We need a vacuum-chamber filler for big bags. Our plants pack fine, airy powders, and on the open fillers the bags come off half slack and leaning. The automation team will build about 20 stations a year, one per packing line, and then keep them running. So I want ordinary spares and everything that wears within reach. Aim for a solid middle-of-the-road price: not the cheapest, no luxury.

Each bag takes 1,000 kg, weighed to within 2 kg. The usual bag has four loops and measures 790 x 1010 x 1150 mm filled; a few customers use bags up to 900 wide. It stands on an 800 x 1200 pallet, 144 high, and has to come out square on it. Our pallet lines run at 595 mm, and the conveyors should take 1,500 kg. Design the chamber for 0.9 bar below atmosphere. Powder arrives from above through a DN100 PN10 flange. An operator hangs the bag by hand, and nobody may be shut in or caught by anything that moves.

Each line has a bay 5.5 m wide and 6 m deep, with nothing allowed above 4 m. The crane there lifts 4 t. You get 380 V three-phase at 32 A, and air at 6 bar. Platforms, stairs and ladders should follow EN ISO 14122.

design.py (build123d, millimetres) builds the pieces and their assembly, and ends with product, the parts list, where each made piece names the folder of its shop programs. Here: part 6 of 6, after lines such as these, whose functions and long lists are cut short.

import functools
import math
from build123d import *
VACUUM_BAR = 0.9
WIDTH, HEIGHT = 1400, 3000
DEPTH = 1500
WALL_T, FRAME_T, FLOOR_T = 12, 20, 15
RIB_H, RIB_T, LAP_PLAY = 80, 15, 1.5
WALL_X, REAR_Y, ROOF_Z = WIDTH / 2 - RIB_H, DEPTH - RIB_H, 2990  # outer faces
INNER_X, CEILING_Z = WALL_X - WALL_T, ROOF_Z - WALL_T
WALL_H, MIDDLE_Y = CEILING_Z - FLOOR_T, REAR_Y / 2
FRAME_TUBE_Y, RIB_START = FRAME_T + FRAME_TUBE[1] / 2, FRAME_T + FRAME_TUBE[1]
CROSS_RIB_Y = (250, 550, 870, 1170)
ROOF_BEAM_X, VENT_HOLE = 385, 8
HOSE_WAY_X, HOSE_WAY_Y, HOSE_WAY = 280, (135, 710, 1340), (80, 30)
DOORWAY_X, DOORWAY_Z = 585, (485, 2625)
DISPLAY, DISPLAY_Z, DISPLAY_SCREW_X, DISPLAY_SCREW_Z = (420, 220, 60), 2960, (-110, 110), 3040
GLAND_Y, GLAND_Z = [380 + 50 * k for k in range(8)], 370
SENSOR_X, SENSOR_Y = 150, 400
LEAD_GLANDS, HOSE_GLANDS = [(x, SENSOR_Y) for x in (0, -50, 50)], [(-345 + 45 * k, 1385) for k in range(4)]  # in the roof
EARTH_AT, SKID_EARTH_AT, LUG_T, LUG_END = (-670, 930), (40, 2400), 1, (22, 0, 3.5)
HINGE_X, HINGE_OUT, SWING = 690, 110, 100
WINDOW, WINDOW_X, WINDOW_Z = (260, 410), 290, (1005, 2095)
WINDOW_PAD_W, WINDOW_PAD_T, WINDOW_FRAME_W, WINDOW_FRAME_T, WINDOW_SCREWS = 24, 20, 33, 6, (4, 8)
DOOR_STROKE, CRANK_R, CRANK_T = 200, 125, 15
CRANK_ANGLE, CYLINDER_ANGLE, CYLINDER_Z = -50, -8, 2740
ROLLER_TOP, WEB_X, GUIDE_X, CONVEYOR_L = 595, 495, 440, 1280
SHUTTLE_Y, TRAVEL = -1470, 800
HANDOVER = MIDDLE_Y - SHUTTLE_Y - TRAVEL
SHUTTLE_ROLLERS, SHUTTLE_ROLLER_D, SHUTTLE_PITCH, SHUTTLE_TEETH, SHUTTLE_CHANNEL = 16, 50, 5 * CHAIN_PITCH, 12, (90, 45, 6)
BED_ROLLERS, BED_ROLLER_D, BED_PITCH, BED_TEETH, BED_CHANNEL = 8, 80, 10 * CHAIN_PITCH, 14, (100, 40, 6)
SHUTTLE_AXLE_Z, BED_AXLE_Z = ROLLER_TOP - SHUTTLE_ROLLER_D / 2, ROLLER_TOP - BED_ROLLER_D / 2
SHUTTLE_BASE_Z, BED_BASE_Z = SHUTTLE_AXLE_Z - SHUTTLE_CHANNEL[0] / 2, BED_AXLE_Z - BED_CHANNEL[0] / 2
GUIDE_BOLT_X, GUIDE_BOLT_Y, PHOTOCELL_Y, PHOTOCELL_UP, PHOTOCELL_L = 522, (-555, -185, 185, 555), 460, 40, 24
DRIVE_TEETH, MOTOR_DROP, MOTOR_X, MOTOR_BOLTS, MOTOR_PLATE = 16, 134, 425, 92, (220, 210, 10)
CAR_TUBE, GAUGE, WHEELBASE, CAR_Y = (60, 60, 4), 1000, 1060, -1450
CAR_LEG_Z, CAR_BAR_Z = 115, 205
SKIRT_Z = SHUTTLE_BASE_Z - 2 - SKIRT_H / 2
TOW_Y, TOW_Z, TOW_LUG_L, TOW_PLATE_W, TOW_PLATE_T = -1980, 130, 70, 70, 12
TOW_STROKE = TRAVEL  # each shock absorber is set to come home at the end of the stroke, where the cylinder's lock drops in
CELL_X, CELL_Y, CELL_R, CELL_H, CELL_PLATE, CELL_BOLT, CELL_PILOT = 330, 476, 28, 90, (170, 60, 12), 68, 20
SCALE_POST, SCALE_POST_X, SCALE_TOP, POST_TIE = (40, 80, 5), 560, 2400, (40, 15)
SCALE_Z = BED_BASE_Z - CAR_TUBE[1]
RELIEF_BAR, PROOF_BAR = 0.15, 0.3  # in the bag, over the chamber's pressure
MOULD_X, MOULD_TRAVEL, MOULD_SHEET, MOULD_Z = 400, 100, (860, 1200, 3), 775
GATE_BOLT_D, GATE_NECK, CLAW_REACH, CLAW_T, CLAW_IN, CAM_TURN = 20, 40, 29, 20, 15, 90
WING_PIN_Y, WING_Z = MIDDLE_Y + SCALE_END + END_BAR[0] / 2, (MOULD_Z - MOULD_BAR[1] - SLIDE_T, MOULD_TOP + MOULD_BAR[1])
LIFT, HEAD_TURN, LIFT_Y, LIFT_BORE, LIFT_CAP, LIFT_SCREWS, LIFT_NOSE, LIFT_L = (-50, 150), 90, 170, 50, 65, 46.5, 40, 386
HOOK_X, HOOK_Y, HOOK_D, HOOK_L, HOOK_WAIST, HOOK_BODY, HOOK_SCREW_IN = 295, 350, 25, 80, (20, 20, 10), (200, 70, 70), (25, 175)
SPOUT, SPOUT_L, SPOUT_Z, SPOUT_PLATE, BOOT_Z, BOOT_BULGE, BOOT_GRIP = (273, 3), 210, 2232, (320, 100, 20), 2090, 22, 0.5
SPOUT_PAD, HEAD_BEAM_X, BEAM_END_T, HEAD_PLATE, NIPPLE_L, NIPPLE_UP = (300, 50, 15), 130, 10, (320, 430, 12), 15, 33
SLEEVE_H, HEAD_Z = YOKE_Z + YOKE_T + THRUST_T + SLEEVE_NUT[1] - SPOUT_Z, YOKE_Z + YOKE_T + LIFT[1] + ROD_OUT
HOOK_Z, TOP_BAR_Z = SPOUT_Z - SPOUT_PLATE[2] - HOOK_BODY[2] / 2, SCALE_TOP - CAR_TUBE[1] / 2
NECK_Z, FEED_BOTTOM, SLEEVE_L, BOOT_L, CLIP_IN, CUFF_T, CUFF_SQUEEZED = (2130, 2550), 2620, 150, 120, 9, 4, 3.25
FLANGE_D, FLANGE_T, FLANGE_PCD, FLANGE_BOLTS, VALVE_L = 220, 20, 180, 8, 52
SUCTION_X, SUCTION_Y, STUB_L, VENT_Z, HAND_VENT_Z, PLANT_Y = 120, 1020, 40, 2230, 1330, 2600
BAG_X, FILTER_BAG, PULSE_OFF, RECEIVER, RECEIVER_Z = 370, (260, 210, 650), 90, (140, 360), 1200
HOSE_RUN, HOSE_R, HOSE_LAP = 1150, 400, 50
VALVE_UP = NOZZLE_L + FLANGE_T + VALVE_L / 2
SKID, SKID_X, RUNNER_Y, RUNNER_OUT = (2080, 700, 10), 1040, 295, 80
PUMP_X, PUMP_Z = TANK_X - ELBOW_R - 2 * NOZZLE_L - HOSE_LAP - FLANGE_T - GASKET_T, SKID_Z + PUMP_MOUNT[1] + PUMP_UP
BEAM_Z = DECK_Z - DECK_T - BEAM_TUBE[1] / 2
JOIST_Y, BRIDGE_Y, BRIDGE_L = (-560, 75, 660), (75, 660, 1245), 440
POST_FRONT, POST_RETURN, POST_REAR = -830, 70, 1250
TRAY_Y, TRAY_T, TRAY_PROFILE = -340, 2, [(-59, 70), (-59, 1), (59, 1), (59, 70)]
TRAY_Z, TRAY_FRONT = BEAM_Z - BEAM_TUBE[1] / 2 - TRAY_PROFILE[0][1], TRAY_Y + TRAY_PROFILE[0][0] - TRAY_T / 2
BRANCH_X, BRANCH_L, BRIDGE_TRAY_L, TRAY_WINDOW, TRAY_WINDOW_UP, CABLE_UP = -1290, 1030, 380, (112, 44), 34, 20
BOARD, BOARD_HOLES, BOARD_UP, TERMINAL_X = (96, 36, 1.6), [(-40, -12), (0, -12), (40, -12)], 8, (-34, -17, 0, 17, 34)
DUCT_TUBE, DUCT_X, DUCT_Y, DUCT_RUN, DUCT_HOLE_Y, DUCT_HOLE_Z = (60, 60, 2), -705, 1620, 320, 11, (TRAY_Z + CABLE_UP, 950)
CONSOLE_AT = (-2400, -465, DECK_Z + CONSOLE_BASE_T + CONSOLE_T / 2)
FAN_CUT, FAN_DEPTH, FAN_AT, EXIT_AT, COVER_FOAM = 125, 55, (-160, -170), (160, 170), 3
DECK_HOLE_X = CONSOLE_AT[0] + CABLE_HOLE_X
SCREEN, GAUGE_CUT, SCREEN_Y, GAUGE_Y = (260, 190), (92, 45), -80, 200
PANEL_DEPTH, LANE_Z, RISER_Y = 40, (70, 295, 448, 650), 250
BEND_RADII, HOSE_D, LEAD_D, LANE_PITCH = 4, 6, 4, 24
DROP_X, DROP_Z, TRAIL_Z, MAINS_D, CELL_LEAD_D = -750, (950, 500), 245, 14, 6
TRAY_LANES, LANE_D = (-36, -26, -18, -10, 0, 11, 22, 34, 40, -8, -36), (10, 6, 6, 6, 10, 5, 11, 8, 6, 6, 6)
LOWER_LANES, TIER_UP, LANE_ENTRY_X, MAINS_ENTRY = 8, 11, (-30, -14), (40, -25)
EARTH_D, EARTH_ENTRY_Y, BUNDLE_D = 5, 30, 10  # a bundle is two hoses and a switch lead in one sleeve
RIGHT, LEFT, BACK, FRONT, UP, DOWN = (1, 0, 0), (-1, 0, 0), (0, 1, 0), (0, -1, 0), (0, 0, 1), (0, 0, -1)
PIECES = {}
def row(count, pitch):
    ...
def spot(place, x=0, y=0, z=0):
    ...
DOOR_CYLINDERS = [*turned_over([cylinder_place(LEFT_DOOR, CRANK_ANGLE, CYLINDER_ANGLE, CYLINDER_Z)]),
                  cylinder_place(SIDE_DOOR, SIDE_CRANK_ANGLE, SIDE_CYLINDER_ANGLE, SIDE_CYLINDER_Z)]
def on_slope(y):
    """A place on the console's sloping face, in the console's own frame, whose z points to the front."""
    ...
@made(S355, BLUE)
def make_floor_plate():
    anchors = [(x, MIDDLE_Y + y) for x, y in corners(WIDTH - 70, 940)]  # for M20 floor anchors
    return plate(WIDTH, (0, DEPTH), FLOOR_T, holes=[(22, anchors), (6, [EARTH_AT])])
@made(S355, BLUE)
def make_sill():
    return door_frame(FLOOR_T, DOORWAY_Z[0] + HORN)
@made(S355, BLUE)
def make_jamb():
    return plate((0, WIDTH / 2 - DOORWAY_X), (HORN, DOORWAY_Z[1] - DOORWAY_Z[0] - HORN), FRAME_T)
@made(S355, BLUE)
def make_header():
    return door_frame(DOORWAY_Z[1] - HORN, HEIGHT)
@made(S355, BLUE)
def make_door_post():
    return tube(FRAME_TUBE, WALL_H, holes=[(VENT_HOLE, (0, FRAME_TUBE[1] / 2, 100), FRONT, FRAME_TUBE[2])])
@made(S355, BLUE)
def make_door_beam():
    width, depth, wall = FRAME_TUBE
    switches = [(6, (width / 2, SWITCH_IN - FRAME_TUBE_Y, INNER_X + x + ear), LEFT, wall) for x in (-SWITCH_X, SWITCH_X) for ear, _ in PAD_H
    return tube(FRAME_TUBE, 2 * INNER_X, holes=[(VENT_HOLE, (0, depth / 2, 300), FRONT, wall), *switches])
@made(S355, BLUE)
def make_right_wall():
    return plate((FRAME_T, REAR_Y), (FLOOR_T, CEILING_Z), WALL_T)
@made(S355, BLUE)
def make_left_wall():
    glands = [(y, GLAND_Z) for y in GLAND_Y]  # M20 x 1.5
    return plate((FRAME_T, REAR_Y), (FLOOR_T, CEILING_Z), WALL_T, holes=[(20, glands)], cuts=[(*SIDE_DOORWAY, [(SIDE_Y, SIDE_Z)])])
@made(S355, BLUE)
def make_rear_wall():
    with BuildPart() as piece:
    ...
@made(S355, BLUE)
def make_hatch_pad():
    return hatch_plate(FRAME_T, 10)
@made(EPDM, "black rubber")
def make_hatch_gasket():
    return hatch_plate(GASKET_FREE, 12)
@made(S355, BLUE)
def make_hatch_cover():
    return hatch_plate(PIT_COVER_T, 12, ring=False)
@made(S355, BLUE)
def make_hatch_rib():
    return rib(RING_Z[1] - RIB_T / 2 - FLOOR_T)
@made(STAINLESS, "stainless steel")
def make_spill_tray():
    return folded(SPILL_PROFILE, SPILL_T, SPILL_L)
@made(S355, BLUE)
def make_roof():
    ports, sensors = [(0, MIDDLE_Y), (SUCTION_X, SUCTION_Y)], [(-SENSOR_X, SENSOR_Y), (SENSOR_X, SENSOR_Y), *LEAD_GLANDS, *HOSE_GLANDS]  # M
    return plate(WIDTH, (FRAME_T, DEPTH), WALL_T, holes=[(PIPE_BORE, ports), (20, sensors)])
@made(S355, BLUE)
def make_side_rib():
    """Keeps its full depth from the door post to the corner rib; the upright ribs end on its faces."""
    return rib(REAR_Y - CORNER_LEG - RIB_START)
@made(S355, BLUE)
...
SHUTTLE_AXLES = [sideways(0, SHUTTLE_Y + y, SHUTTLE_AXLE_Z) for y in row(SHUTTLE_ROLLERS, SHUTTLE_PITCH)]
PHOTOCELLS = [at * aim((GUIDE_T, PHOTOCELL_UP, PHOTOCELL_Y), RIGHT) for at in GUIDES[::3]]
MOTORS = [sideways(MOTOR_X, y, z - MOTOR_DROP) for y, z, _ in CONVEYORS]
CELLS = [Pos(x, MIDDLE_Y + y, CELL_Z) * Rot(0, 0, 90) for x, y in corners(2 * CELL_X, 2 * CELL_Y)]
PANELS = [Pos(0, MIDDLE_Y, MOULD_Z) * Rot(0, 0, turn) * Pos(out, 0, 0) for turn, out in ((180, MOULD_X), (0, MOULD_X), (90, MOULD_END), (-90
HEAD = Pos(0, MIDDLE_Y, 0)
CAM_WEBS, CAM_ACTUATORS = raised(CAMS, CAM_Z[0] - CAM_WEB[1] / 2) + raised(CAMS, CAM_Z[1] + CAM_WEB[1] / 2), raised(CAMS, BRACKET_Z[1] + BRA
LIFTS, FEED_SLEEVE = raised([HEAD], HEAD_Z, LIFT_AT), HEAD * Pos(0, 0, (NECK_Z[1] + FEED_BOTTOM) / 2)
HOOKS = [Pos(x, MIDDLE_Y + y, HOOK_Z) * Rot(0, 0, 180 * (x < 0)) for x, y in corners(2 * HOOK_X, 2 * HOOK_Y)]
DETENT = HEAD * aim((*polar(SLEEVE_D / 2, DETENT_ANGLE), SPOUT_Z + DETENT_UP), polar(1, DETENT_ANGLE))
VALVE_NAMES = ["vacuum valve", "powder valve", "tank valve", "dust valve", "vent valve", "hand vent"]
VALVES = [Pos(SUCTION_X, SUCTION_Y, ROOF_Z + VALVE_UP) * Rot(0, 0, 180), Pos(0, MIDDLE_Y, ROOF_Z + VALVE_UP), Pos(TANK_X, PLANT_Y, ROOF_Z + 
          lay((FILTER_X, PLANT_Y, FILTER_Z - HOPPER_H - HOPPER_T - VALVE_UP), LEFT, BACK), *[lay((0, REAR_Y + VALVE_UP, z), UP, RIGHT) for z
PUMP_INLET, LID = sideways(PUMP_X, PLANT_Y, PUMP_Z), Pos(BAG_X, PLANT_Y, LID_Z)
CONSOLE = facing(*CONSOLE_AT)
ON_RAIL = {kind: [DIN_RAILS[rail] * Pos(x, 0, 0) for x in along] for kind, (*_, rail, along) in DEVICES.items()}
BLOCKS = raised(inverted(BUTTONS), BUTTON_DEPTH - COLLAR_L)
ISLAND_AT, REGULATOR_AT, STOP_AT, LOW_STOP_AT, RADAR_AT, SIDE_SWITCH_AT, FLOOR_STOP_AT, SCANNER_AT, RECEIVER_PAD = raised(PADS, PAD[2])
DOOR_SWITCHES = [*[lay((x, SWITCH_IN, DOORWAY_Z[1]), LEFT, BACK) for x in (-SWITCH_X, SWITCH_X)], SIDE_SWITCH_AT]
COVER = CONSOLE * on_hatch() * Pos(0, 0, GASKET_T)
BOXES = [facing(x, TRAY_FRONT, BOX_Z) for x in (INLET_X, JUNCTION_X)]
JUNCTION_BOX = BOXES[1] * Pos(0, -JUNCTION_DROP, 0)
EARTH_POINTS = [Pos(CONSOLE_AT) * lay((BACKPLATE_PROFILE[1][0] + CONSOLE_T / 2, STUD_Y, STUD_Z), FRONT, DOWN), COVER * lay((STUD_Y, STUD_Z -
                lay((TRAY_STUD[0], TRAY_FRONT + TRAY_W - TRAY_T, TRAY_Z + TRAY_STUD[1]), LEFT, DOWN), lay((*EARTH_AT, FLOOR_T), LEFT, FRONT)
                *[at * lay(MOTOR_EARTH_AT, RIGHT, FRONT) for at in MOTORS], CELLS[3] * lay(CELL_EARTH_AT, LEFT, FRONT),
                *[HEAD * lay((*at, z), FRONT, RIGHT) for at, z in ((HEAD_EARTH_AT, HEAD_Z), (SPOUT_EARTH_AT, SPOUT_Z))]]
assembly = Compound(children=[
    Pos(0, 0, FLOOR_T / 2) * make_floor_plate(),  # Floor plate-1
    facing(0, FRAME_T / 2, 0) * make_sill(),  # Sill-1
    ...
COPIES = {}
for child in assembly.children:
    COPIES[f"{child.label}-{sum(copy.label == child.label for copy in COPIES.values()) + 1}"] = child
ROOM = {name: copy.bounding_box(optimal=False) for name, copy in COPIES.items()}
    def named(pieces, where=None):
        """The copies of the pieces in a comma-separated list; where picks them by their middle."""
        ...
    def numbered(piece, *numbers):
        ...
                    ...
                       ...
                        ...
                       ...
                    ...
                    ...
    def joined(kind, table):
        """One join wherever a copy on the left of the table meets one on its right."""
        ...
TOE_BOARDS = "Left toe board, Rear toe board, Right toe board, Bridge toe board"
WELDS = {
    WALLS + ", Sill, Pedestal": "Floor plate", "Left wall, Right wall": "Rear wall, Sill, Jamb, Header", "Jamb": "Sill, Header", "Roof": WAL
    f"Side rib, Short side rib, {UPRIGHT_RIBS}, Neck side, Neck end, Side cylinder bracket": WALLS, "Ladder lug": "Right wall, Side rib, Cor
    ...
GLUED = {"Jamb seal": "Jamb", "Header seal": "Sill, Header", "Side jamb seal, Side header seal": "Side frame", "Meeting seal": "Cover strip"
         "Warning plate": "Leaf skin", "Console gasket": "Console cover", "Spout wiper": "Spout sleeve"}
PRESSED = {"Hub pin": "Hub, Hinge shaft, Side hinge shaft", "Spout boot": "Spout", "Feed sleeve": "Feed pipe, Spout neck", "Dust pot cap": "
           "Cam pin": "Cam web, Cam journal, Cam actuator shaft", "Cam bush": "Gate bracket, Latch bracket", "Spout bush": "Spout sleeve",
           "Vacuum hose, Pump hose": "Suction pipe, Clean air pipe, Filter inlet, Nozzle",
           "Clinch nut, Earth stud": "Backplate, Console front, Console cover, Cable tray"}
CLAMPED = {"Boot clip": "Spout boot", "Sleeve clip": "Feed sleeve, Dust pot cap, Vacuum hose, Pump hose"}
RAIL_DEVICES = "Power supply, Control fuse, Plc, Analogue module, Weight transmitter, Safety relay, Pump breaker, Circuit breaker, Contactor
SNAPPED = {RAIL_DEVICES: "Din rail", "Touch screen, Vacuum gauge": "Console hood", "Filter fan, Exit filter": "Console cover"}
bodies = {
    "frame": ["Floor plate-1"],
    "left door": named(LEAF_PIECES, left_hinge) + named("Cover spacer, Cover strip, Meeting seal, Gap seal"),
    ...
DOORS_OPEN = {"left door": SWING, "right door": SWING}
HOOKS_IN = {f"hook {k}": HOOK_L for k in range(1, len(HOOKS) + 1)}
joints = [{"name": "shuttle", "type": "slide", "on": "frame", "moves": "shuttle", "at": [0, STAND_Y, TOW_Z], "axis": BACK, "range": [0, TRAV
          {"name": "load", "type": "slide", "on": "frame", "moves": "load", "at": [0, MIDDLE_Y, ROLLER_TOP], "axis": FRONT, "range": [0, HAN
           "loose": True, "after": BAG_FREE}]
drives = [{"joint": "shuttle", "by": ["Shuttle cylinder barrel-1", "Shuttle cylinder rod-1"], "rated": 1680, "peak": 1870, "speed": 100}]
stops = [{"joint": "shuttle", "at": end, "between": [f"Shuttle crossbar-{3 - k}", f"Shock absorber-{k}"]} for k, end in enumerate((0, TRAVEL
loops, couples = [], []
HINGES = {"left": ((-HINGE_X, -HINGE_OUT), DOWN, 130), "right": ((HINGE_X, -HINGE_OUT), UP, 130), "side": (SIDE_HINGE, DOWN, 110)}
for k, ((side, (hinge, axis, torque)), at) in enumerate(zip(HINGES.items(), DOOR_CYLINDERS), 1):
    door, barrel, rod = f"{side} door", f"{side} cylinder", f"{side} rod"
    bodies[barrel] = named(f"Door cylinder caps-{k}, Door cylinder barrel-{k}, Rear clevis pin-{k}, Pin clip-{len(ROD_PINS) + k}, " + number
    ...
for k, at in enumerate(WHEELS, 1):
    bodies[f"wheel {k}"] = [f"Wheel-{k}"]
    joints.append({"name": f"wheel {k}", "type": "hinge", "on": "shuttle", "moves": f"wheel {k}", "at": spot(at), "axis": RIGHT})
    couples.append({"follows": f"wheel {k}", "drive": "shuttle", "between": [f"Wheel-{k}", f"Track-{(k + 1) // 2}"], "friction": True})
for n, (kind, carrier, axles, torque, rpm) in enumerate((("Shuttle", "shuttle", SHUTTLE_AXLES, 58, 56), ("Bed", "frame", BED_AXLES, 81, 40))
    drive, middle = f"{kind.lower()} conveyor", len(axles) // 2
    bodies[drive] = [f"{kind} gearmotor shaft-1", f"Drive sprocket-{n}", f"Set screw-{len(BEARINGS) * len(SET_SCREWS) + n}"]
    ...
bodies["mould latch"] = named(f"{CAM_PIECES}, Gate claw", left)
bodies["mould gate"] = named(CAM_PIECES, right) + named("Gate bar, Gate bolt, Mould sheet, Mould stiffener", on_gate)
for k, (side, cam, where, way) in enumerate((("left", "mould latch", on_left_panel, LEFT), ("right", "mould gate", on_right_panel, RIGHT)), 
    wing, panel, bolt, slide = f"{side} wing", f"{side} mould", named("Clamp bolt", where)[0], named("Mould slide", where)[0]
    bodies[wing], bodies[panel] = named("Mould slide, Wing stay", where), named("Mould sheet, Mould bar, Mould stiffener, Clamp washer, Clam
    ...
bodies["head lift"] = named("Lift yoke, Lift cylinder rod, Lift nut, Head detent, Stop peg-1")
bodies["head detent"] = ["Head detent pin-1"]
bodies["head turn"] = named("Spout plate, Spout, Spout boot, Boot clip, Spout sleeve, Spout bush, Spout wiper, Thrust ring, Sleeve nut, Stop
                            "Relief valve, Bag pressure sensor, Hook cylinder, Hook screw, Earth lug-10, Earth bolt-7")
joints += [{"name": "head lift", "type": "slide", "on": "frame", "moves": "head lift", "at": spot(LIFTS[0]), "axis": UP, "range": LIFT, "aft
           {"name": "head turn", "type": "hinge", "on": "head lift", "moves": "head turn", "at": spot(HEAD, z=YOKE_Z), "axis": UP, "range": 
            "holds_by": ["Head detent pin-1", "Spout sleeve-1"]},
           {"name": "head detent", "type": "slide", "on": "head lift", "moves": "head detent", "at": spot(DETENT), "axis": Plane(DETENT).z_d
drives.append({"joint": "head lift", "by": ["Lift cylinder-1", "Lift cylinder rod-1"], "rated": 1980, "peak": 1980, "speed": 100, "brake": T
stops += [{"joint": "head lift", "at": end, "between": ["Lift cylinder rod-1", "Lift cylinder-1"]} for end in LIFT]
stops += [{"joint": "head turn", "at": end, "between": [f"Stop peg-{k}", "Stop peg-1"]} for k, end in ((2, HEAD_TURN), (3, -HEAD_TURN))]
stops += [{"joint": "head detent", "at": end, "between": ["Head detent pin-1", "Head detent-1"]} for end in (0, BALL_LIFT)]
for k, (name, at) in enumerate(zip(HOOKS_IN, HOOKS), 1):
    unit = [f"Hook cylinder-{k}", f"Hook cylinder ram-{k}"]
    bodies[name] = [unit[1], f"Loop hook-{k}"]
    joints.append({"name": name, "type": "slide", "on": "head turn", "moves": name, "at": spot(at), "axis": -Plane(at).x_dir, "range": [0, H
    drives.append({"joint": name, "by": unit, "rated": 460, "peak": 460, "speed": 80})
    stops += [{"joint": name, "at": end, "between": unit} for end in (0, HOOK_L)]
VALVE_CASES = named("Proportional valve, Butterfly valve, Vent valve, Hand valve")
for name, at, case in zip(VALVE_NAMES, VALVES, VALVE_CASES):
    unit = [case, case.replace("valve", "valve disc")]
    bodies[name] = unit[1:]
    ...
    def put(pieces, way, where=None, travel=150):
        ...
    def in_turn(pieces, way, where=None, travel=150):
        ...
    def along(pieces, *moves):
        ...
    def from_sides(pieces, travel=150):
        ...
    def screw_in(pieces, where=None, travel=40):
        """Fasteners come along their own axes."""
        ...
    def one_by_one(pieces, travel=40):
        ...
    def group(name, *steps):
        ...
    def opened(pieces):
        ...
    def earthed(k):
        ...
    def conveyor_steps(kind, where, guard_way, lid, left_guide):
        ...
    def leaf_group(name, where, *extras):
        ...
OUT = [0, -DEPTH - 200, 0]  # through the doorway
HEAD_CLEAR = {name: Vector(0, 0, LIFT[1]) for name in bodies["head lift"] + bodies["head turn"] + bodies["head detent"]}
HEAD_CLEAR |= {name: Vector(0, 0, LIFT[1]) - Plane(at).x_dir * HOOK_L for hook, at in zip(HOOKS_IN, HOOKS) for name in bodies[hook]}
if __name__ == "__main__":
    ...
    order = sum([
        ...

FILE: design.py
        group("spout", in_turn("Spout plate, Spout", DOWN), in_turn("Spout sleeve, Stop peg-2, Stop peg-3, Spout wiper, Spout bush", UP),
              screw_in("Relief valve, Bag pressure sensor"), earthed(10), in_turn("Thrust ring-1, @yoke, Thrust ring-2, Sleeve nut", UP),
              put("Head detent, Head detent pin", Plane(DETENT).z_dir, travel=40), put("Hook cylinder, Hook cylinder ram", DOWN), screw_in("Hook screw, Loop hook"), put("Spout boot", DOWN), opened("Boot clip")),
        group("head", put("@head frame", UP), put("@spout", DOWN, travel=250), along("Lift nut", [0, 0, -25], [400, 0, 0])),
        put("Feed sleeve", DOWN), along("@head", [0, 0, -560], OUT), opened("Sleeve clip-1, Sleeve clip-2"),
        *[along(numbered("Spout bolt", k, k + 1), [0, y, 0], [0, 0, -60], OUT) for k, y in ((1, 25), (3, -25))],
        along("Inside stop button-1", [20, 0, 0], [0, -400, 0], [-400, 0, 0]), along("Inside stop button-2", OUT), along("Presence radar", [0, 0, -400], OUT),
        put("Door switch-1, Door switch-2", FRONT), put("Door switch-3", LEFT), screw_in(numbered("Pad screw", 7, 8, *range(19, 23))), along(numbered("Pad screw", 11, 12), [0, 0, -60], [-400, 0, 0]),
        along(numbered("Pad screw", 5, 6), [90, 0, 0], [0, -400, 0], [-400, 0, 0]), along(numbered("Pad screw", 9, 10), [0, 0, -400], OUT),
        along("Pallet", OUT), [{"put": ["Bulk bag-1"], "path": [OUT], "aside": HEAD_CLEAR}],
        # the mould's gate and latch
        group("latch", put("Cam bar-1", UP), in_turn("Gate claw-1, Cam web-1", DOWN), in_turn("Gate claw-2, Cam web-3", UP)),
        group("gate", in_turn("Mould sheet, Mould stiffener, Gate bar", FRONT, on_gate), put("Cam bar-2, Gate bolt", UP, travel=1300), put("Cam web-2", DOWN), put("Cam web-4", UP)),
        group("mould front", put("@latch", UP), along("@gate", [-30, 0, 0], [0, -300, 0])), along("@mould front", OUT),
        along("Cam journal", [0, 0, -46], OUT), *[along(f"Cam actuator-{k}, Cam actuator shaft-{k}", [0, 0, 45], [x, 0, 0], OUT) for k, x in ((1, 40), (2, -40))],
        screw_in("Actuator screw"), screw_in("Cam pin", travel=250),
        # the doors
        in_turn("Jamb seal, Header seal", FRONT), in_turn("Side jamb seal, Side header seal", LEFT),
        put("Bearing housing, Bearing inner ring", UP), one_by_one("Bearing bolt", 60),
        leaf_group("right leaf", right_hinge), along("@right leaf", [-4, -15, 0], [0, -400, 0]),
        leaf_group("left leaf", left_hinge, in_turn("Cover spacer, Cover strip", FRONT), in_turn("Meeting seal, Gap seal", BACK)), along("@left leaf", [0, -20, 0], [4, 0, 0], [0, -400, 0]),
        group("side leaf", in_turn("Side door skin, Side door rib, Side door cross rib, Side door arm", LEFT), put("Hub", UP, side_hinge, 110)), along("@side leaf", [-15, -4, 0], [-400, 0, 0]),
        *[group(f"shaft {k}", put(shaft, UP), put(f"Crank-{k}", UP)) + put(f"@shaft {k}", UP, travel=2500) for k, shaft in enumerate(named("Hinge shaft, Side hinge shaft"), 1)],
        screw_in(numbered("Set screw", *range(1, 13)) + ", Hub bolt"),
        *[put("Hub pin", way, where, 80) + put("Door cylinder caps, Door cylinder barrel, Door cylinder rod", -Plane(at).y_dir, where, 200)
          for at, way, where in zip(DOOR_CYLINDERS, (FRONT, FRONT, LEFT), (left_hinge, right_hinge, side_hinge))],
        # track and shuttle
        in_turn("Track base, Track, End stop", UP),
        group("stand", in_turn("Anchor plate-1, Cylinder stand", UP), screw_in("Shock absorber", travel=60), screw_in("Absorber nut", travel=120)),
        group("tow cylinder", put("Shuttle cylinder caps, Shuttle cylinder barrel, Shuttle cylinder rod", UP), put("@stand", FRONT, travel=1100), screw_in("Stand screw")),
        put("@tow cylinder", FRONT), one_by_one("Clevis pin, Rear clevis pin", 80), put(numbered("Pin clip", *range(1, 8)), FRONT, travel=30), screw_in("Door throttle, Shuttle throttle"),
        group("shuttle car", put("Shuttle crossbar-1", UP), put("Shuttle leg-1, Shuttle leg-3", FRONT), put("Shuttle sidebar", BACK), put("Shuttle leg-2, Shuttle leg-4", BACK),
              put("Shuttle crossbar-2", BACK), put("Shuttle channel", UP), in_turn("Motor bar, Motor plate, Wheel cheek, Tow plate", DOWN, outside),
              in_turn("Shuttle case floor, Shuttle case wall", UP), put("Wheel, Wheel sleeve", DOWN), screw_in("Wheel bolt, Wheel nut", travel=75), earthed(6),
              conveyor_steps("Shuttle", outside, RIGHT, "Slotted guide, Guide lip", "Pallet guide-1"),
              put("End skirt-1", FRONT), put("End skirt-2", BACK), from_sides("Side skirt"),
              *[along(name, Plane(COPIES[name].location).z_dir * 20, (Vector(0, CAR_Y, SKIRT_Z) - ROOM[name].center()) / 5, [0, 0, -500]) for name in named("Skirt screw")]),
        [{"put": ["@shuttle car"], "from": UP, "travel": 300, "aside": {"Shuttle cylinder rod-1": [0, 50, 0]}}], screw_in("Tow nut"),
        # the vacuum plant
        group("skid", in_turn("Skid plate, Filter post, Tank leg", UP), put("Skid runner", DOWN), put("Anchor plate", DOWN, on_back), put("Mounting pad-9", FRONT),
              group("tank", put("Tank shell", UP), in_turn("Tank end-2, Nozzle-3, Tapped flange-3", UP), in_turn("Tank end-1, Nozzle-9, Elbow-3", DOWN), put("Nozzle-10", LEFT)),
              put("@tank", UP, travel=900),
              group("filter", in_turn("Filter shell, Filter top, Filter ring, Filter inlet", UP), in_turn("Filter hopper, Nozzle-4, Tapped flange-4", DOWN)), put("@filter", LEFT, travel=700),
              group("pump inlet", in_turn("Pipe flange-5, Nozzle-11", RIGHT)), group("pump", in_turn("Vacuum pump, Pump gasket, @pump inlet", RIGHT), screw_in("Inlet bolt", travel=60)),
              screw_in("Pump mount"), put("Pump hose", LEFT), along("@pump", [-HOSE_LAP - 5, 0, 0], [0, -20, 0], [0, -700, 0]), screw_in("Pump bolt")),
        put("@skid", BACK, travel=800), *[put(", ".join((case, *bodies[name])), Plane(at).z_dir) for name, at, case in zip(VALVE_NAMES, VALVES, VALVE_CASES)],
        group("filter lid", in_turn("Filter lid, Nozzle-8", UP), put("Blow tube", DOWN), screw_in("Backwash valve")),
        put("Filter bag", UP, travel=700), put("Filter gasket", UP), put("@filter lid", UP, travel=300), screw_in("Lid bolt, Pipe flange-2, Vent silencer"),
        group("suction line", in_turn("Pipe flange-1, Suction stub, Elbow-1", UP), in_turn("Suction pipe, Vacuum hose-1", BACK)), put("@suction line", UP),
        group("clean air line", in_turn("Pipe flange-3, Nozzle-7, Elbow-2", UP), in_turn("Clean air pipe, Vacuum hose-2", LEFT)), put("@clean air line", UP),
        group("dust pot", in_turn("Pipe flange-4, Dust pot, Dust pot cap", DOWN)), along("@dust pot", [0, 0, -30], [-500, 0, 0]),
        opened(numbered("Sleeve clip", *range(3, 10))), one_by_one(numbered("Flange bolt", *range(1, 25), *range(33, 49)), 91),
        along(numbered("Flange bolt", *range(25, 33)), [0, 0, -330], [-500, 0, 0]),
        along("Spill tray", [0, 0, 20], [0, DEPTH, 0]), in_turn("Hatch gasket, Hatch cover, Hatch bolt", BACK),
        # platform, stair and railings
        group("platform", put("End beam-1", UP), put("Platform leg-1, Platform leg-3", FRONT), put("Side beam, Side brace", BACK), put("Platform leg-2, Platform leg-4", BACK),
              put("End beam-2, End brace, Joist", UP),
              group("tray", in_turn("Cable tray, Earth stud-3", BACK), screw_in("Earth lug-3, Earth nut-3, " + numbered("Clinch nut", *range(13, 17)))),
              in_turn("Leg plate, @tray, Branch tray, Bridge tray", DOWN), put("Bridge beam", RIGHT), in_turn(f"Deck plate, Bridge plate, Railing post, {TOE_BOARDS}", UP),
              in_turn("Stair hanger, Stringer, Tread", FRONT, travel=300), put("Stair foot", DOWN), in_turn("Stair post, Post cap", UP),
              put("Left handrail, Left railing bar, Right handrail, Right railing bar, Stair handrail, Stair railing bar", LEFT, travel=100),
              put("Rear handrail, Rear railing bar, Bridge handrail, Bridge railing bar", BACK),
              put("Baluster, Stair baluster", LEFT, lambda p: round(p.Y) not in (POST_REAR, POST_RETURN), 100), put("Baluster", BACK, lambda p: round(p.Y) in (POST_REAR, POST_RETURN)),
              *[group(f"foot {k}", put(f"Levelling foot-{k}", UP), put(f"Foot nut-{k}", UP)) + put(f"@foot {k}", DOWN) for k in range(1, 5)]),
        put("@platform", LEFT, travel=500),
        put(numbered("Anchor plate", 6, 7, 8, 9), UP), in_turn("Fence post, Left fence foot, Right fence foot, Fence baluster, Left fence top, Right fence top", UP),
        group("ladder", put("Ladder stile-1", BACK), in_turn("Ladder rung, Ladder stile-2", BACK), in_turn("Cage hoop, Cage strap", RIGHT, travel=400)),
        put("@ladder", RIGHT, travel=300), screw_in("Ladder bolt, Ladder nut"),
        # console and electrics
        group("backplate", put("Backplate", LEFT), put("Earth stud-1, " + numbered("Clinch nut", *range(1, 7)), LEFT)),
        group("console front", put("Console front", LEFT), put(numbered("Clinch nut", *range(7, 13)), LEFT)),
        group("console cover", in_turn("Console cover, Earth stud-2", RIGHT), screw_in("Earth lug-2, Earth nut-2"), put("Console gasket", LEFT), put("Filter fan, Exit filter", RIGHT)),
        group("console", in_turn("Console base, Console back", UP), put("@backplate", RIGHT), put("Console side-1", BACK), put("Console side-2", FRONT),
              put("@console front", RIGHT, travel=300), put("Console hood", UP, travel=400), screw_in("Earth lug-1, Earth nut-1"),
              in_turn("Din rail, Din screw", RIGHT, travel=400), put(RAIL_DEVICES, RIGHT, travel=400),
              screw_in("Touch screen, Vacuum gauge, Emergency stop, Push button, Main switch", travel=60),
              *[along(pieces, [0, 0, -drop], [-170, 0, 0], [0, 0, -300], [300, 0, 0]) for pieces, drop in (("Button nut", 40), ("Contact block, Main switch block", 12))]),
        put("@console", UP, travel=900), one_by_one("Console bolt, Cable entry grommet, Duct grommet", 85), screw_in("Console nut"), put("@console cover", RIGHT), screw_in("Cover screw"),
        group("junction", in_turn("Junction box, Summing board, Board screw, Junction lid, Junction screw", FRONT, travel=50)),
        put("@junction", DOWN), put("Mains inlet", DOWN), one_by_one("Box screw"),
        screw_in("Valve island, Air regulator, Air receiver, Floor stop button, Safety scanner"), screw_in(numbered("Pad screw", *range(1, 5), *range(13, 19))),
        screw_in("Vacuum sensor, Dust detector, Feedthrough, Motor feedthrough, Hose feedthrough, Display, Display screw"), earthed(4), earthed(5),
    ], [])

    # ------------------------------------------------------------ cables and hoses
    class Way(list):
        """The corners of a cable's way."""

        def __init__(self, *points):
            super().__init__(map(Vector, points))

        def to(self, **new):
            """Straight on to where the named coordinates have these values."""
            return Way(*self, [new.get(axis, old) for axis, old in zip("xyz", self[-1])])

        def meets(self, other):
            return Way(*self, *reversed(other))

    def laid(way, d, body):
        """Points and directions along a way whose corners are rounded."""
        legs = [b - a for a, b in zip(way, way[1:])]
        room = [leg.length * (0.96 if k in (0, len(legs) - 1) else 0.49) for k, leg in enumerate(legs)]
        headings = [leg.normalized() for leg in legs]
        through = [[body, way[0], headings[0]]]
        for k, (before, after) in enumerate(zip(headings, headings[1:])):
            setback = min(BEND_RADII * d * math.tan(math.radians(before.get_angle(after)) / 2), room[k], room[k + 1])
            through += [[body, way[k + 1] - before * setback, before], [body, way[k + 1] + after * setback, after]]
        return through + [[body, way[-1], headings[-1]]]

    def cable(d, finish, way=None, body=None, carried=None):
        """Laid on the frame; a free loop leads to the part that a moving body carries."""
        return {"d": d, "finish": finish, "through": (laid(way, d, "frame") if way else []) + (laid(carried, d, body) if body else [])}

    def terminal(kind, side, number=0, along=0, depth=30):
        """A rail device's upper or lower terminal."""
        return Way(spot(ON_RAIL[kind][number], along, side * DEVICES[kind][1] / 2, depth))

    def into_lane(kind, side, *place, depth):
        return terminal(kind, side, *place, depth=depth).to(z=CONSOLE_AT[2] + LANE_Z[DEVICES[kind][3] + (side == UPPER)])

    def patch(d, finish, depth, start, end, riser=1):
        """A wire between two terminals; it changes lanes at one end of the rails."""
        way, last = into_lane(*start, depth=depth), into_lane(*end, depth=depth)
        if way[-1].Z != last[-1].Z:
            way = way.to(y=CONSOLE_AT[1] + riser * RISER_Y).to(z=last[-1].Z)
        return cable(d, finish, way.meets(last))

    def to_desk(way, button, aside=0):
        end = spot(BLOCKS[button], z=2 * COLLAR_L) + Vector(-(SWITCH_BLOCK if button < 0 else CONTACT_BLOCK)[1] / 2, aside)
        return way.to(z=end.Z).to(x=end.X - 140, y=end.Y).to(x=end.X)

    def to_slope(way, y):
        return way.meets([spot(CONSOLE * on_slope(y), z=-PANEL_DEPTH - behind) for behind in (0, 60)])

    def field(lane):
        """From the terminal strip through the deck and along the trays to the chamber's left wall."""
        aside, tier = TRAY_LANES[lane], lane >= LOWER_LANES
        return (Way(spot(ON_RAIL["terminals"][0], aside, tier * 2 * STEP, DEVICES["terminals"][2])).to(x=DECK_HOLE_X + LANE_ENTRY_X[tier]).to(z=TRAY_Z + CABLE_UP + tier * TIER_UP)
                .to(x=BRANCH_X - aside).to(y=BRIDGE_Y[1] + aside).to(x=DROP_X - max(aside, 0) + tier * CABLE_UP / 2))

    def down_wall(way, y, z=GLAND_Z):
        return way.to(z=DROP_Z[0]).to(y=y, z=DROP_Z[1]).to(z=z)

    def over_roof(valve, lane, step=0):
        """From the valve island's front into the hose way of the roof ribs; step sets lines side by side."""
        side = math.copysign(1, SLICES[valve])
        port = spot(ISLAND_AT) + Vector(SLICES[valve] + side * step, -ISLAND[0] / 2, HOSE_D)
        return Way(port).to(y=port.Y + (lane - 3) * LANE_PITCH + step).to(x=side * (HOSE_WAY_X + lane * LANE_PITCH + step))

    def above_ribs(valve, step, higher=0):
        return Way(spot(ISLAND_AT) + Vector(SLICES[valve] + step, step, ISLAND[2] + SLICE_H)).to(z=ROOF_Z + VALVE_UP + step + higher)

    def cylinder_lines(at, stroke):
        """Step, size, finish and end of the lines to the rear port, the reed switches and the front port."""
        rear, front = (at * Pos(x, PORT_Y) for x in ports(stroke))
        return [(-STEP, HOSE_D, AIR, rear), (0, LEAD_D, SIGNAL, at * reed_switches(stroke)[0] * Pos(0, REED[1] / 2)), (STEP, HOSE_D, AIR, front)]

    def reed_link(body, at, stroke):
        return cable(3, SIGNAL, body=body, carried=Way(*[spot(at * switch, side * REED[0] / 2, 4) for switch, side in zip(reed_switches(stroke), (1, -1))]))

    POWER, SIGNAL, CONTROL, EARTH, AIR = "black rubber", "#2c3442 rubber", "#1f3fa0 rubber", "#7fae1b rubber", "#1243a8 rubber"
    UPPER, LOWER, STEP = 1, -1, HOSE_D + 1
    PLUGS, EYES = [spot(at, *MOTOR_PLUG) for at in MOTORS], [spot(at, z=PHOTOCELL_L) for at in PHOTOCELLS]
    STOP_FOOT, PUMP_BOX = spot(STOP_AT, 0, -STOP_BOX[1] / 2, 8), Vector(PUMP_X, PLANT_Y, PUMP_Z) + Vector(PUMP_PLUG)
    LUGS = [spot(at, *LUG_END) for at in EARTH_POINTS]

    FAN_PLUG = spot(COVER, FAN_AT[0] - FAN_CUT / 2, FAN_AT[1], -FAN_DEPTH / 2)
    MAINS = Way(spot(BOXES[0], 0, INLET_BOX[1] / 2 - INLET_DROP, INLET_BOX[2] / 2)).to(z=BEAM_Z - 6).to(x=DECK_HOLE_X + MAINS_ENTRY[0], y=TRAY_Y + MAINS_ENTRY[1])
    OVER_TRAY, SENSOR_TOP, ARCH, LINE_Z, LOOP_Z = BEAM_Z - 30, ROOF_Z + SCREWED_UNIT_H, 30, 2850, HEAD_Z - CAR_TUBE[1]
    LOW_STOP, FLOOR_STOP = (spot(at, 0, -STOP_BOX[1] / 2, 8) for at in (LOW_STOP_AT, FLOOR_STOP_AT))
    SWITCH_ENDS = [[spot(at, x, y, 8) for x, y in (*[(x, -26) for x in row(2, -DOOR_SWITCH[0])], (0, DOOR_SWITCH[1] / 2 - SWITCH_DROP))] for at in DOOR_SWITCHES]
    RADAR_ENDS, PULSE = [spot(RADAR_AT, x, 0, RADAR[2] / 2) for x in row(2, RADAR[0])], spot(LID, y=-PULSE_OFF)

    # Supply rails
    #   380 V three-phase, 32 A: mains inlet, 5 x 4 mm2 to the main switch, then the pump's breaker and two of 6 A (conveyors, power supply).
    #   24 V, 10 A: from the power supply over the control fuse to PLC, safety relay and its sensors, weight transmitter, screen, gauge, fan,
    #   valve island and display; 6.5 A is drawn.
    #   10 V, 120 mA: from the weight transmitter over the summing board to the four load cells.
    #   Air, 6 bar: from the filter regulator and its dump valve to the valve island and the backwash receiver; the spout boot gets 0.3 bar,
    #   the head lift 5 bar. Meter-out valves set every speed.
    # Motors, brakes and encoders
    #   Vacuum pump, 15 A: contactor 1, 4 x 2.5 mm2; its coil lies between a PLC output and a safe output.
    #   Shuttle and bed gear motors, 1.1 A, 1.7 A peak: inverters 1 and 2 behind contactors 2 and 3; one hybrid cable each, 4 x 1 mm2 with pairs for brake and encoder.
    #   Three door cylinders, shuttle cylinder, five valve actuators and spout boot: one solenoid valve of the island each, 6 mm hose.
    #   Mould latch, the four hooks, head lift and mould gate: one solenoid valve and one bundle each, through the roof.
    #   The console's fan: a lead from the control fuse.
    # Sensors
    #   Reed and position switches, positioner, vacuum sensor, dust detector, backwash valve and display: leads to the island, fieldbus to the PLC.
    #   Bag pressure sensor, likewise: by it the PLC holds the bag 0.1 bar over the chamber, and takes the feed sleeve's thrust off the weight.
    #   The feeder's low-level contact: its own lead plugs into a free input of the island; when it opens, the PLC shuts the powder valve.
    #   Both photocells and the desk's first three buttons: PLC inputs.
    # Stop circuit
    #   Four stop buttons, three door switches, the radar in the chamber and the scanner before it are wired to the safety relay on two channels.
    #   Its safe outputs feed all three contactors and, by a lead of their own, both coils of the dump valve. When they drop, the brakes and
    #   rod locks close, the shuttle stays on its check valves, the doors go slack, the vent springs open and the other valves shut.
    #   They drop on any stop button, on a person in the scanner's field while a leaf is open, and on a person in the shut chamber.
    #   The pump's output also needs all three doors shut.
    #   The desk's fourth button resets the relay; the side door moves only while the fifth is held. The hand vent needs no supply.
    cables = [
        cable(MAINS_D, POWER, to_desk(MAINS, -1, -2 * STEP)),
        cable(8, POWER, to_desk(into_lane("breaker", UPPER, 1, 14, depth=50).to(y=CONSOLE_AT[1] + RISER_Y), -1)),
        patch(6, POWER, 50, ("breaker", UPPER, 1), ("breaker", UPPER, 0, 10)),
        patch(6, POWER, 50, ("breaker", UPPER, 0, -10), ("pump breaker", UPPER)),
        patch(8, POWER, 50, ("pump breaker", LOWER), ("contactor", LOWER, 0)),
        patch(8, POWER, 30, ("contactor", UPPER, 0), ("terminals", UPPER, 0, 60)),
        patch(6, POWER, 40, ("breaker", LOWER, 0), ("contactor", LOWER, 1)),
        patch(6, POWER, 65, ("contactor", UPPER, 1), ("contactor", UPPER, 2)),
        *[patch(6, POWER, 64 + 8 * k, ("contactor", LOWER, 2), ("inverter", UPPER, k)) for k in (0, 1)],
        *[patch(8, POWER, 20 + 10 * k, ("inverter", LOWER, k), ("terminals", LOWER, 0, 30 * k - 60)) for k in (0, 1)],
        patch(6, POWER, 32, ("breaker", LOWER, 1), ("supply", LOWER), riser=-1),
        patch(5, CONTROL, 45, ("supply", UPPER), ("fuse", UPPER)),
        *[patch(4, CONTROL, 16 + 6 * k, ("fuse", UPPER), (kind, UPPER)) for k, kind in enumerate(("plc", "transmitter", "relay"))],
        patch(4, CONTROL, 16, ("fuse", LOWER), ("terminals", UPPER, 0, -80), riser=-1),
        *[patch(4, CONTROL, 12 + 5 * k, ("relay", LOWER), ("contactor", UPPER, k, -14)) for k in range(3)],
        patch(4, CONTROL, 18, ("relay", UPPER), ("terminals", UPPER, 0, 80)),
        patch(4, CONTROL, 35, ("plc", LOWER, 0, 20), ("contactor", UPPER, 0, 14)),
        patch(4, SIGNAL, 62, ("plc", UPPER, 0, 58), ("relay", UPPER, 0, -14)),
        cable(4, CONTROL, into_lane("fuse", LOWER, depth=50).to(y=CONSOLE_AT[1] - RISER_Y - 2 * STEP).to(x=FAN_PLUG.X).to(z=FAN_PLUG.Z).to(y=FAN_PLUG.Y)),
        patch(5, SIGNAL, 24, ("plc", LOWER, 0, -30), ("terminals", UPPER, 0, -50), riser=-1),
        patch(4, SIGNAL, 58, ("plc", LOWER, 0, 40), ("transmitter", LOWER)),
        patch(4, SIGNAL, 40, ("plc", UPPER, 0, 50), ("analogue", UPPER)),
        *[patch(4, SIGNAL, 57 + 5 * k, ("plc", LOWER, 0, -50), ("inverter", UPPER, k, -20), riser=-1) for k in (0, 1)],
        cable(4, CONTROL, to_desk(terminal("relay", UPPER, depth=95), 0)),
        *[cable(4, CONTROL, to_desk(terminal("plc", UPPER, along=12 * k, depth=55), k)) for k in (1, 2, 3)],
        *[cable(4, CONTROL, to_desk(terminal("relay", UPPER, along=8 * (k - 3), depth=125 - 10 * k), k)) for k in (4, 5)],
        cable(5, SIGNAL, to_slope(into_lane("plc", UPPER, 0, -20, depth=45), SCREEN_Y)),
        cable(5, SIGNAL, to_slope(into_lane("analogue", UPPER, 0, 12, depth=50), GAUGE_Y)),

        # Earth: from the mains cable to the terminal strip, and from there to console, cover, platform, chamber and skid.
        # Soft braids bond the weighed frame to the chamber and the spout to that frame; the bag is earthed by its loops on the bare hooks.
        cable(EARTH_D, EARTH, to_desk(into_lane("terminals", UPPER, 0, 92, depth=30).to(y=CONSOLE_AT[1] + RISER_Y + 2 * STEP), -1, 2 * STEP)),
        cable(EARTH_D, EARTH, terminal("terminals", LOWER, along=55, depth=12).to(x=LUGS[0].X, z=LUGS[0].Z).to(y=LUGS[0].Y)),
        cable(EARTH_D, EARTH, into_lane("terminals", LOWER, 0, 65, depth=30).to(x=LUGS[1].X).to(z=LUGS[1].Z).to(y=LUGS[1].Y)),
        cable(EARTH_D, EARTH, Way(spot(ON_RAIL["terminals"][0], EARTH_ENTRY_Y, 2 * STEP, DEVICES["terminals"][2])).to(x=DECK_HOLE_X).to(z=BEAM_Z).to(y=LUGS[2].Y, z=LUGS[2].Z).to(x=LUGS[2].X)),
        cable(EARTH_D, EARTH, down_wall(field(5), LUGS[3].Y, LUGS[3].Z).to(x=LUGS[3].X)),
        cable(EARTH_D, EARTH, Way(LUGS[3]).to(x=DROP_X + CABLE_UP).to(y=DEPTH + CABLE_UP).to(x=-ROOF_BEAM_X).to(y=LUGS[4].Y, z=LUGS[4].Z).to(x=LUGS[4].X)),
        cable(EARTH_D, EARTH, Way(LUGS[6]).to(y=LUGS[6].Y + 100).to(x=LUGS[7].X, y=LUGS[7].Y - 100, z=LUGS[7].Z).to(y=LUGS[7].Y)),
        cable(EARTH_D, EARTH, Way(LUGS[8]).to(y=LUGS[8].Y - ARCH).to(z=LOOP_Z), "head turn", Way(LUGS[9]).to(y=LUGS[9].Y - ARCH).to(z=LUGS[9].Z + CABLE_UP)[::-1]),

        # Inside stop buttons, bed motor and pump
        cable(LANE_D[2], CONTROL, down_wall(field(2), GLAND_Y[3]).to(x=LANE_PITCH - INNER_X).to(z=SCALE_Z).to(x=STEP - INNER_X, y=STOP_FOOT.Y, z=MOULD_Z - 80)
              .to(z=STOP_FOOT.Z - 60).to(x=STOP_FOOT.X, z=STOP_FOOT.Z - 20).to(z=STOP_FOOT.Z)),
        cable(LANE_D[2], CONTROL, Way(STOP_FOOT + Vector(0, 0, STOP_BOX[1])).to(z=HOOK_Z).to(y=LOW_STOP.Y).to(z=BED_BASE_Z).to(x=LOW_STOP.X).to(z=LOW_STOP.Z)),
        cable(LANE_D[3], SIGNAL, down_wall(field(3), GLAND_Y[4]).to(x=-SCALE_POST_X).to(z=EYES[1].Z).to(x=-WEB_X - CABLE_UP).to(y=EYES[1].Y).to(x=EYES[1].X)),
        cable(LANE_D[4], POWER, down_wall(field(4), GLAND_Y[5]).to(x=-200).to(y=PLUGS[1].Y + 90).to(x=PLUGS[1].X, z=PLUGS[1].Z).to(y=PLUGS[1].Y)),
        cable(LANE_D[6], POWER, field(6).to(y=DEPTH + 40).to(z=STEP).to(x=PUMP_BOX.X, y=DEPTH + 70).to(y=PLANT_Y - SKID[1] / 2 - ARCH).to(z=PUMP_BOX.Z + 80).to(y=PUMP_BOX.Y).to(z=PUMP_BOX.Z)),

        # Door switches and radar, scanner and floor stop button: each chain on one lead
        cable(LANE_D[9], CONTROL, down_wall(field(9), GLAND_Y[0]).to(x=LANE_PITCH - INNER_X).to(z=BED_AXLE_Z).to(x=STEP - INNER_X, y=FRAME_T + 2 * STEP)
              .to(z=SWITCH_ENDS[0][0].Z).to(x=SWITCH_ENDS[0][0].X)),
        cable(LEAD_D, CONTROL, Way(SWITCH_ENDS[0][1], SWITCH_ENDS[1][0])),
        cable(LEAD_D, CONTROL, Way(SWITCH_ENDS[1][2]).to(y=RADAR_ENDS[0].Y).to(z=RADAR_ENDS[0].Z).to(x=RADAR_ENDS[0].X)),
        cable(LEAD_D, CONTROL, Way(RADAR_ENDS[1]).to(x=LANE_PITCH - INNER_X).to(y=SWITCH_ENDS[2][2].Y).to(z=SWITCH_ENDS[2][2].Z).to(x=SWITCH_ENDS[2][2].X)),
        cable(LANE_D[10], CONTROL, field(10).to(z=GLAND_Z - ARCH).to(y=-SCANNER[2] / 2).to(x=spot(SCANNER_AT).X).to(z=spot(SCANNER_AT, y=SCANNER[1] / 2).Z)),
        cable(LEAD_D, CONTROL, Way(spot(SCANNER_AT, SCANNER[0] / 2, -20, 8)).to(x=WIDTH / 2 + STEP).to(y=FLOOR_STOP.Y).to(z=FLOOR_STOP.Z - ARCH).to(x=FLOOR_STOP.X).to(z=FLOOR_STOP.Z)),

        # Vacuum sensor, dust detector, display and backwash valve
        *[cable(LEAD_D, SIGNAL, over_roof(valve, -1).to(y=SENSOR_Y).to(z=SENSOR_TOP + ARCH).to(x=x).to(z=SENSOR_TOP)) for valve, x in ((6, -SENSOR_X), (11, SENSOR_X))],
        cable(5, SIGNAL, over_roof(3, -1, -STEP).to(y=HOSE_WAY_Y[0]).to(x=ARCH - DISPLAY[0] / 2).to(y=0)),
        cable(LEAD_D, SIGNAL, Way(spot(ISLAND_AT, 0, -ISLAND[1] / 2, ARCH)).to(x=HOSE_WAY_X).to(y=DEPTH + CABLE_UP).to(z=PULSE.Z + ARCH).to(y=PULSE.Y).to(x=PULSE.X - 25)),
    ]

    # Filling head and mould. From the roof each line hangs in a free loop to what moves, coiled where the head turns
    def through_roof(way, gland, z):
        return way.to(x=gland[0]).to(y=gland[1]).to(z=z)

    NIPPLE, BAG_SENSOR = spot(HEAD, 0, -SPOUT[0] / 2 - BOOT_BULGE - NIPPLE_L, BOOT_Z + NIPPLE_UP), spot(HEAD * Pos(*BAG_SENSOR_AT, SPOUT_Z), y=-13, z=BAG_SENSOR_H / 2)
    HEAD_LINES = [(HOSE_D, AIR, (6, -1, STEP), "head turn", Way(NIPPLE).to(y=NIPPLE.Y - 50).to(x=SPOUT_PLATE[1] / 2 + CABLE_UP).to(z=SPOUT_Z)),
                  (CELL_LEAD_D, SIGNAL, (11, -1, STEP), "head turn", Way(BAG_SENSOR).to(y=NIPPLE.Y - ARCH)),
                  (CELL_LEAD_D, SIGNAL, (11, -1, -STEP), "head lift", Way(spot(DETENT, z=DETENT_L), spot(DETENT, z=DETENT_L + 2 * STEP)).to(y=NIPPLE.Y))]
    for k, ((d, finish, lane, body, end), gland) in enumerate(zip(HEAD_LINES, LEAD_GLANDS)):
        way = over_roof(*lane).to(y=SENSOR_Y + 2 * ARCH + k * CABLE_UP).to(z=SENSOR_TOP + k * CABLE_UP)
        cables.append(cable(d, finish, through_roof(way, gland, LOOP_Z if body == "head turn" else HEAD_Z), body, end[::-1]))

    LATCH_LINE, HOOK_LINE, LIFT_LINE, GATE_LINE = (through_roof(above_ribs(3 - k, 0, 2 * STEP * (3 - k)), gland, LINE_Z) for k, gland in enumerate(HOSE_GLANDS))
    for way, end in zip((LATCH_LINE, GATE_LINE), (spot(at, z=TURNER[1]) for at in CAM_ACTUATORS)):
        cables.append(cable(BUNDLE_D, AIR, way.to(y=WING_PIN_Y).to(x=end.X).to(y=RIB_START + ARCH).to(z=SCALE_TOP).to(y=end.Y, z=end.Z + 2 * ARCH).to(z=end.Z)))
    LIFT_PORTS, HOOK_PORTS = [spot(at, -LIFT_CAP / 2, 0, LINE_Z - HEAD_Z) for at in LIFTS], [spot(at, -HOOK_BODY[0]) for at in HOOKS]
    HOOK_SIDE, UNDER_PORT = Vector(-ARCH, -HOOK_BODY[1] / 2, 0), Vector(0, 0, -ARCH)
    cables += [cable(BUNDLE_D, AIR, LIFT_LINE.to(y=LIFT_PORTS[1].Y).to(x=LIFT_PORTS[1].X)),
               cable(BUNDLE_D, AIR, Way(LIFT_PORTS[1] + UNDER_PORT).to(x=-HEAD_BEAM_X).to(y=LIFT_PORTS[0].Y).to(x=LIFT_PORTS[0].X)),
               cable(BUNDLE_D, AIR, HOOK_LINE.to(y=HOOK_PORTS[1].Y).to(z=FEED_BOTTOM).to(x=0).to(z=LOOP_Z), "head turn",
                     Way(HOOK_PORTS[1] + HOOK_SIDE).to(y=HOOK_PORTS[1].Y - 3 * ARCH).to(z=SPOUT_Z)[::-1]),
               *[cable(BUNDLE_D, AIR, body="head turn", carried=Way(*HOOK_PORTS[k::2])) for k in (0, 1)],
               cable(BUNDLE_D, AIR, body="head turn", carried=Way(*[spot(at, -HOOK_L, side * HOOK_BODY[1] / 2) for at, side in zip(HOOKS[2:], (1, -1))]))]

    # The scale: transmitter, summing board, load cells
    *FROM_BOARD, TO_BOARD = [Way(spot(JUNCTION_BOX, x, BOARD[1] / 2 - 3, BOARD_UP + 5)).to(z=OVER_TRAY) for x in TERMINAL_X]
    cables.append(cable(CELL_LEAD_D, SIGNAL, Way(spot(ON_RAIL["transmitter"][0], z=DEVICES["transmitter"][2])).to(x=DECK_HOLE_X).to(z=OVER_TRAY).meets(TO_BOARD)))
    for way, aside, cell, gland in zip(FROM_BOARD, TRAY_LANES[LOWER_LANES - 2::-1], (1, 3, 2, 0), (7, 6, 2, 1)):
        centre = spot(CELLS[cell])
        way = way.to(x=BRANCH_X - aside, y=TRAY_Y).to(z=TRAY_Z + 2 * CABLE_UP).to(y=BRIDGE_Y[1] + aside).to(x=DROP_X + CABLE_UP)
        way = down_wall(way, GLAND_Y[gland])
        if centre.X > 0 and centre.Y > MIDDLE_Y:
            way = way.to(x=2 * ARCH - CELL_X).to(y=(MIDDLE_Y + centre.Y) / 2)
        cables.append(cable(CELL_LEAD_D, SIGNAL, way.to(x=centre.X).to(y=centre.Y + math.copysign(CELL_R, MIDDLE_Y - centre.Y))))

    for lane, finish, end in ((0, POWER, Way(PLUGS[0])), (1, SIGNAL, Way(EYES[0]).to(x=SCALE_POST_X).to(z=TRAIL_Z).to(y=CAR_Y).to(x=PLUGS[0].X + 2 * STEP))):
        fixed = field(lane).to(z=TRAIL_Z + 60 - 2 * STEP * lane).to(y=-2 * STEP).to(x=end[-1].X).to(y=-TOW_LUG_L)
        carried = Way((end[-1].X, CAR_Y + WHEELBASE / 2 - CAR_TUBE[0], TRAIL_Z))
        if lane == 0:
            carried = carried.to(y=CAR_Y + WHEELBASE / 3).to(y=PLUGS[0].Y + 120, z=PLUGS[0].Z)
        cables.append(cable(LANE_D[lane], finish, fixed, "shuttle", carried.meets(end)))
    fixed = Way(LUGS[3]).to(x=DROP_X + ARCH).to(y=-STEP).to(z=CAR_BAR_Z).to(x=LUGS[5].X).to(z=TRAIL_Z).to(y=-TOW_LUG_L)
    carried = Way((LUGS[5].X, CAR_Y + WHEELBASE / 2 - CAR_TUBE[0], TRAIL_Z)).to(y=CAR_Y + WHEELBASE / 3).to(y=LUGS[5].Y + 30, z=LUGS[5].Z).to(y=LUGS[5].Y)
    cables.append(cable(EARTH_D, EARTH, fixed, "shuttle", carried))

    # The dump valve's lead, straight from the safety relay; air to the backwash receiver, and from there to the pulse valve
    OUTLET, ISLAND_END = spot(REGULATOR_AT, REGULATOR[0] / 2, 0, 45), spot(ISLAND_AT, 0, ISLAND[1] / 2, 8)
    RECEIVER_FOOT = spot(RECEIVER_PAD, *RECEIVER_AT)
    cables += [cable(LANE_D[8], CONTROL, field(8).to(y=DEPTH + 70).to(x=OUTLET.X - 50).to(z=OUTLET.Z + 18).to(y=OUTLET.Y).to(x=OUTLET.X)),
               cable(8, AIR, Way(OUTLET + Vector(REGULATOR[0], 0)).to(x=OUTLET.X + 110).to(y=DEPTH + 110).to(z=STEP).to(x=RECEIVER_FOOT.X, y=RECEIVER_FOOT.Y).to(z=RECEIVER_FOOT.Z)),
               cable(18, AIR, Way(RECEIVER_FOOT + Vector(0, 0, RECEIVER[1])).to(z=PULSE.Z + 200).to(x=PULSE.X, y=PULSE.Y).to(z=PULSE.Z + SCREWED_UNIT_H + NIPPLE_L))]

    # Up the duct to the valve island: fieldbus with 24 V, and air
    AIR_MAIN = Way(OUTLET - Vector(0, 0, 9)).to(x=OUTLET.X - 86).to(y=DUCT_Y + DUCT_HOLE_Y).to(z=DUCT_HOLE_Z[1])
    for d, finish, way, step in ((LANE_D[7], SIGNAL, field(7).to(y=DUCT_Y - DUCT_HOLE_Y), 12), (10, AIR, AIR_MAIN, -16)):
        way = way.to(x=DUCT_X + step).to(z=ISLAND_END.Z).to(y=DUCT_Y - DUCT_RUN - RIB_H + step)
        cables.append(cable(d, finish, way.to(x=RIB_H - WALL_X - step).to(y=ISLAND_END.Y + step).to(x=ISLAND_END.X)))

    # Cylinders
    for side, at, valve in zip(HINGES, DOOR_CYLINDERS, (5, 12, 4)):
        for step, d, finish, end in cylinder_lines(at, DOOR_STROKE):
            if side == "side":
                way = over_roof(valve, 1, step).to(y=HOSE_WAY_Y[1] + step).to(x=-WIDTH / 2)
            else:
                way = over_roof(valve, 0, step).to(y=step - LANE_PITCH).to(z=CYLINDER_Z + 170)
            cables.append(cable(d, finish, way, f"{side} cylinder", Way(spot(end, y=10), spot(end))))
        cables.append(reed_link(f"{side} cylinder", at, DOOR_STROKE))
    for step, d, finish, end in cylinder_lines(TOW, TOW_STROKE):
        port = spot(end)
        way = over_roof(13, 1, step).to(y=HOSE_WAY_Y[0] + step).to(x=WIDTH / 2 + LANE_PITCH + step).to(z=port.Z)
        cables.append(cable(d, finish, way.to(y=-LANE_PITCH - step).to(x=2 * PORT_Y + step).to(y=port.Y).to(x=port.X)))
    cables.append(reed_link("frame", TOW, TOW_STROKE))

    # Valve actuators: a hose and a lead to each
    for d, finish, step in ((HOSE_D, AIR, -5), (LEAD_D, SIGNAL, 5)):
        vacuum, _, tank, dust, vent, _ = (spot(at, ACTUATOR_END - 50 + step, -ACTUATOR_L / 2, step) for at in VALVES)
        powder = spot(VALVES[1], ACTUATOR_END - 70 + step, ACTUATOR_L / 2, step)
        cables += [cable(d, finish, way) for way in (
            above_ribs(8, step).to(y=CROSS_RIB_Y[-1] + 60 + step).to(x=vacuum.X).to(y=vacuum.Y),
            above_ribs(10, step).to(y=CROSS_RIB_Y[-1] + 60 + step).to(x=HOSE_WAY_X + step).to(y=CROSS_RIB_Y[-2] - step).to(x=powder.X).to(y=powder.Y),
            above_ribs(7, step).to(y=vent.Y).to(x=vent.X - 70 + step).to(z=vent.Z).to(x=vent.X),
            above_ribs(11, step).to(y=DUCT_Y + step).to(x=tank.X - 100 + step).to(y=tank.Y).to(x=tank.X),
            above_ribs(9, step).to(y=DEPTH + 20 + step).to(x=HOSE_WAY_X + ARCH + step).to(z=dust.Z).to(x=dust.X, y=PLANT_Y - SKID[1] / 2).to(y=dust.Y))]

    product = {
        "name": "Vacuum-chamber bulk bag filler with shuttle conveyor",
        "yearly": 20,

        "pieces": PIECES,
        "bodies": bodies,
        "joins": joined("weld", WELDS) + joined("glue", GLUED) + joined("press", PRESSED) + joined("clamp", CLAMPED) + joined("snap", SNAPPED)
        + joined("rests", {"Bulk bag": "Pallet", "Spill tray": "Cross rib"}),
        "joints": joints,
        "stops": stops,
        "loops": loops,
        "couples": couples,
        "followers": [{"joint": "head detent", "between": ["Head detent pin-1", "Spout sleeve-1"], "toward": -1}],
        "drives": drives,
        "tools": [{"on": "Shuttle roller axle-8", "at": spot(SHUTTLE_AXLES[7]), "payload_kg": 1500}],  # the pallet lies on many rollers
        "cables": cables,
        "order": order,
        "show": [{"move": {"vent valve": 90, "vacuum valve": 90, "tank valve": 90, "powder valve": 90}, "seconds": 0.3},
                 {"move": {"vacuum valve": 0, "tank valve": 0, "powder valve": 0, "vent valve": 0, "dust valve": 90}, "seconds": 0.3},
                 {"move": {"left door": 30, "dust valve": 0}, "seconds": 0.3},
                 {"move": {**DOORS_OPEN, **HOOKS_IN, "mould latch": CAM_TURN}, "seconds": 0.8},
                 {"move": {"mould gate": CAM_TURN, "head lift": LIFT[1]}, "seconds": 0.7},
                 {"move": {"shuttle": TRAVEL}, "seconds": 0.7},
                 {"move": {"load": HANDOVER, "bed conveyor": math.degrees(2 * HANDOVER / BED_ROLLER_D) * BED_TEETH / DRIVE_TEETH,
                           "shuttle conveyor": math.degrees(2 * HANDOVER / SHUTTLE_ROLLER_D) * SHUTTLE_TEETH / DRIVE_TEETH}, "seconds": 1.2, "steady": True},
                 {"move": {"shuttle": 0, "load": HANDOVER + TRAVEL, "head lift": LIFT[0], **dict.fromkeys(HOOKS_IN, 0)}, "seconds": 0.7},
                 {"move": {"mould gate": 0, "side door": SWING, "head turn": HEAD_TURN}, "seconds": 0.8},
                 {"move": {"mould latch": 0, "head turn": 0, "left door": 30, "right door": 0}, "seconds": 0.8},
                 {"move": {"left door": 0, "side door": 0, "head lift": 0}, "seconds": 0.5}],
        "carries": [{"on": named("Shuttle roller"), "newtons": 15000}, {"on": named("Bed roller"), "newtons": 15000},
                    {"on": ["Deck plate-1"], "newtons": 2000}, {"on": ["Tread-3"], "newtons": 1500}],
        "stands": False,
        # Chamber, tracks and anchor plates are bolted to the floor; platform and stair only stand on it
        "mounted": named("Floor plate, Track base, Anchor plate, Levelling foot, Stair foot"),
        "spec": {"grams": 5300000,
                 "volts": 380, "watts": 8500,
                 "loads": [{"on": copy, "newtons": round(VACUUM_BAR / 10 * width * height), "way": way} for copy, width, height, way in (
                     ("Leaf skin-1", DOORWAY_X, DOORWAY_Z[1] - DOORWAY_Z[0], BACK), ("Right wall-1", REAR_Y - FRAME_T, WALL_H, LEFT),
                     ("Window pane-1", *(side - 2 * WINDOW_FRAME_W for side in WINDOW), BACK))]
                 + [{"on": sheet, "newtons": round(PROOF_BAR / 10 * MOULD_SHEET[0] * MOULD_SHEET[1]), "way": Plane(at).x_dir} for sheet, at in zip(named("Mould sheet"), PANELS)],
                 "mates": [["Pipe flange-2", f"PCD {FLANGE_PCD}"]],
                 "flows": [{"of": "air", "bar": VACUUM_BAR, "in": spot(at, z=VALVE_L / 2 + FLANGE_T / 2), "out": spot(at, z=10 - VALVE_UP), "bore": 40,
                            "open": {name: 90 * (name != "vent valve")}, "shut": {name: 90 * (name == "vent valve")}} for name, at in zip(VALVE_NAMES, VALVES)]},
    }
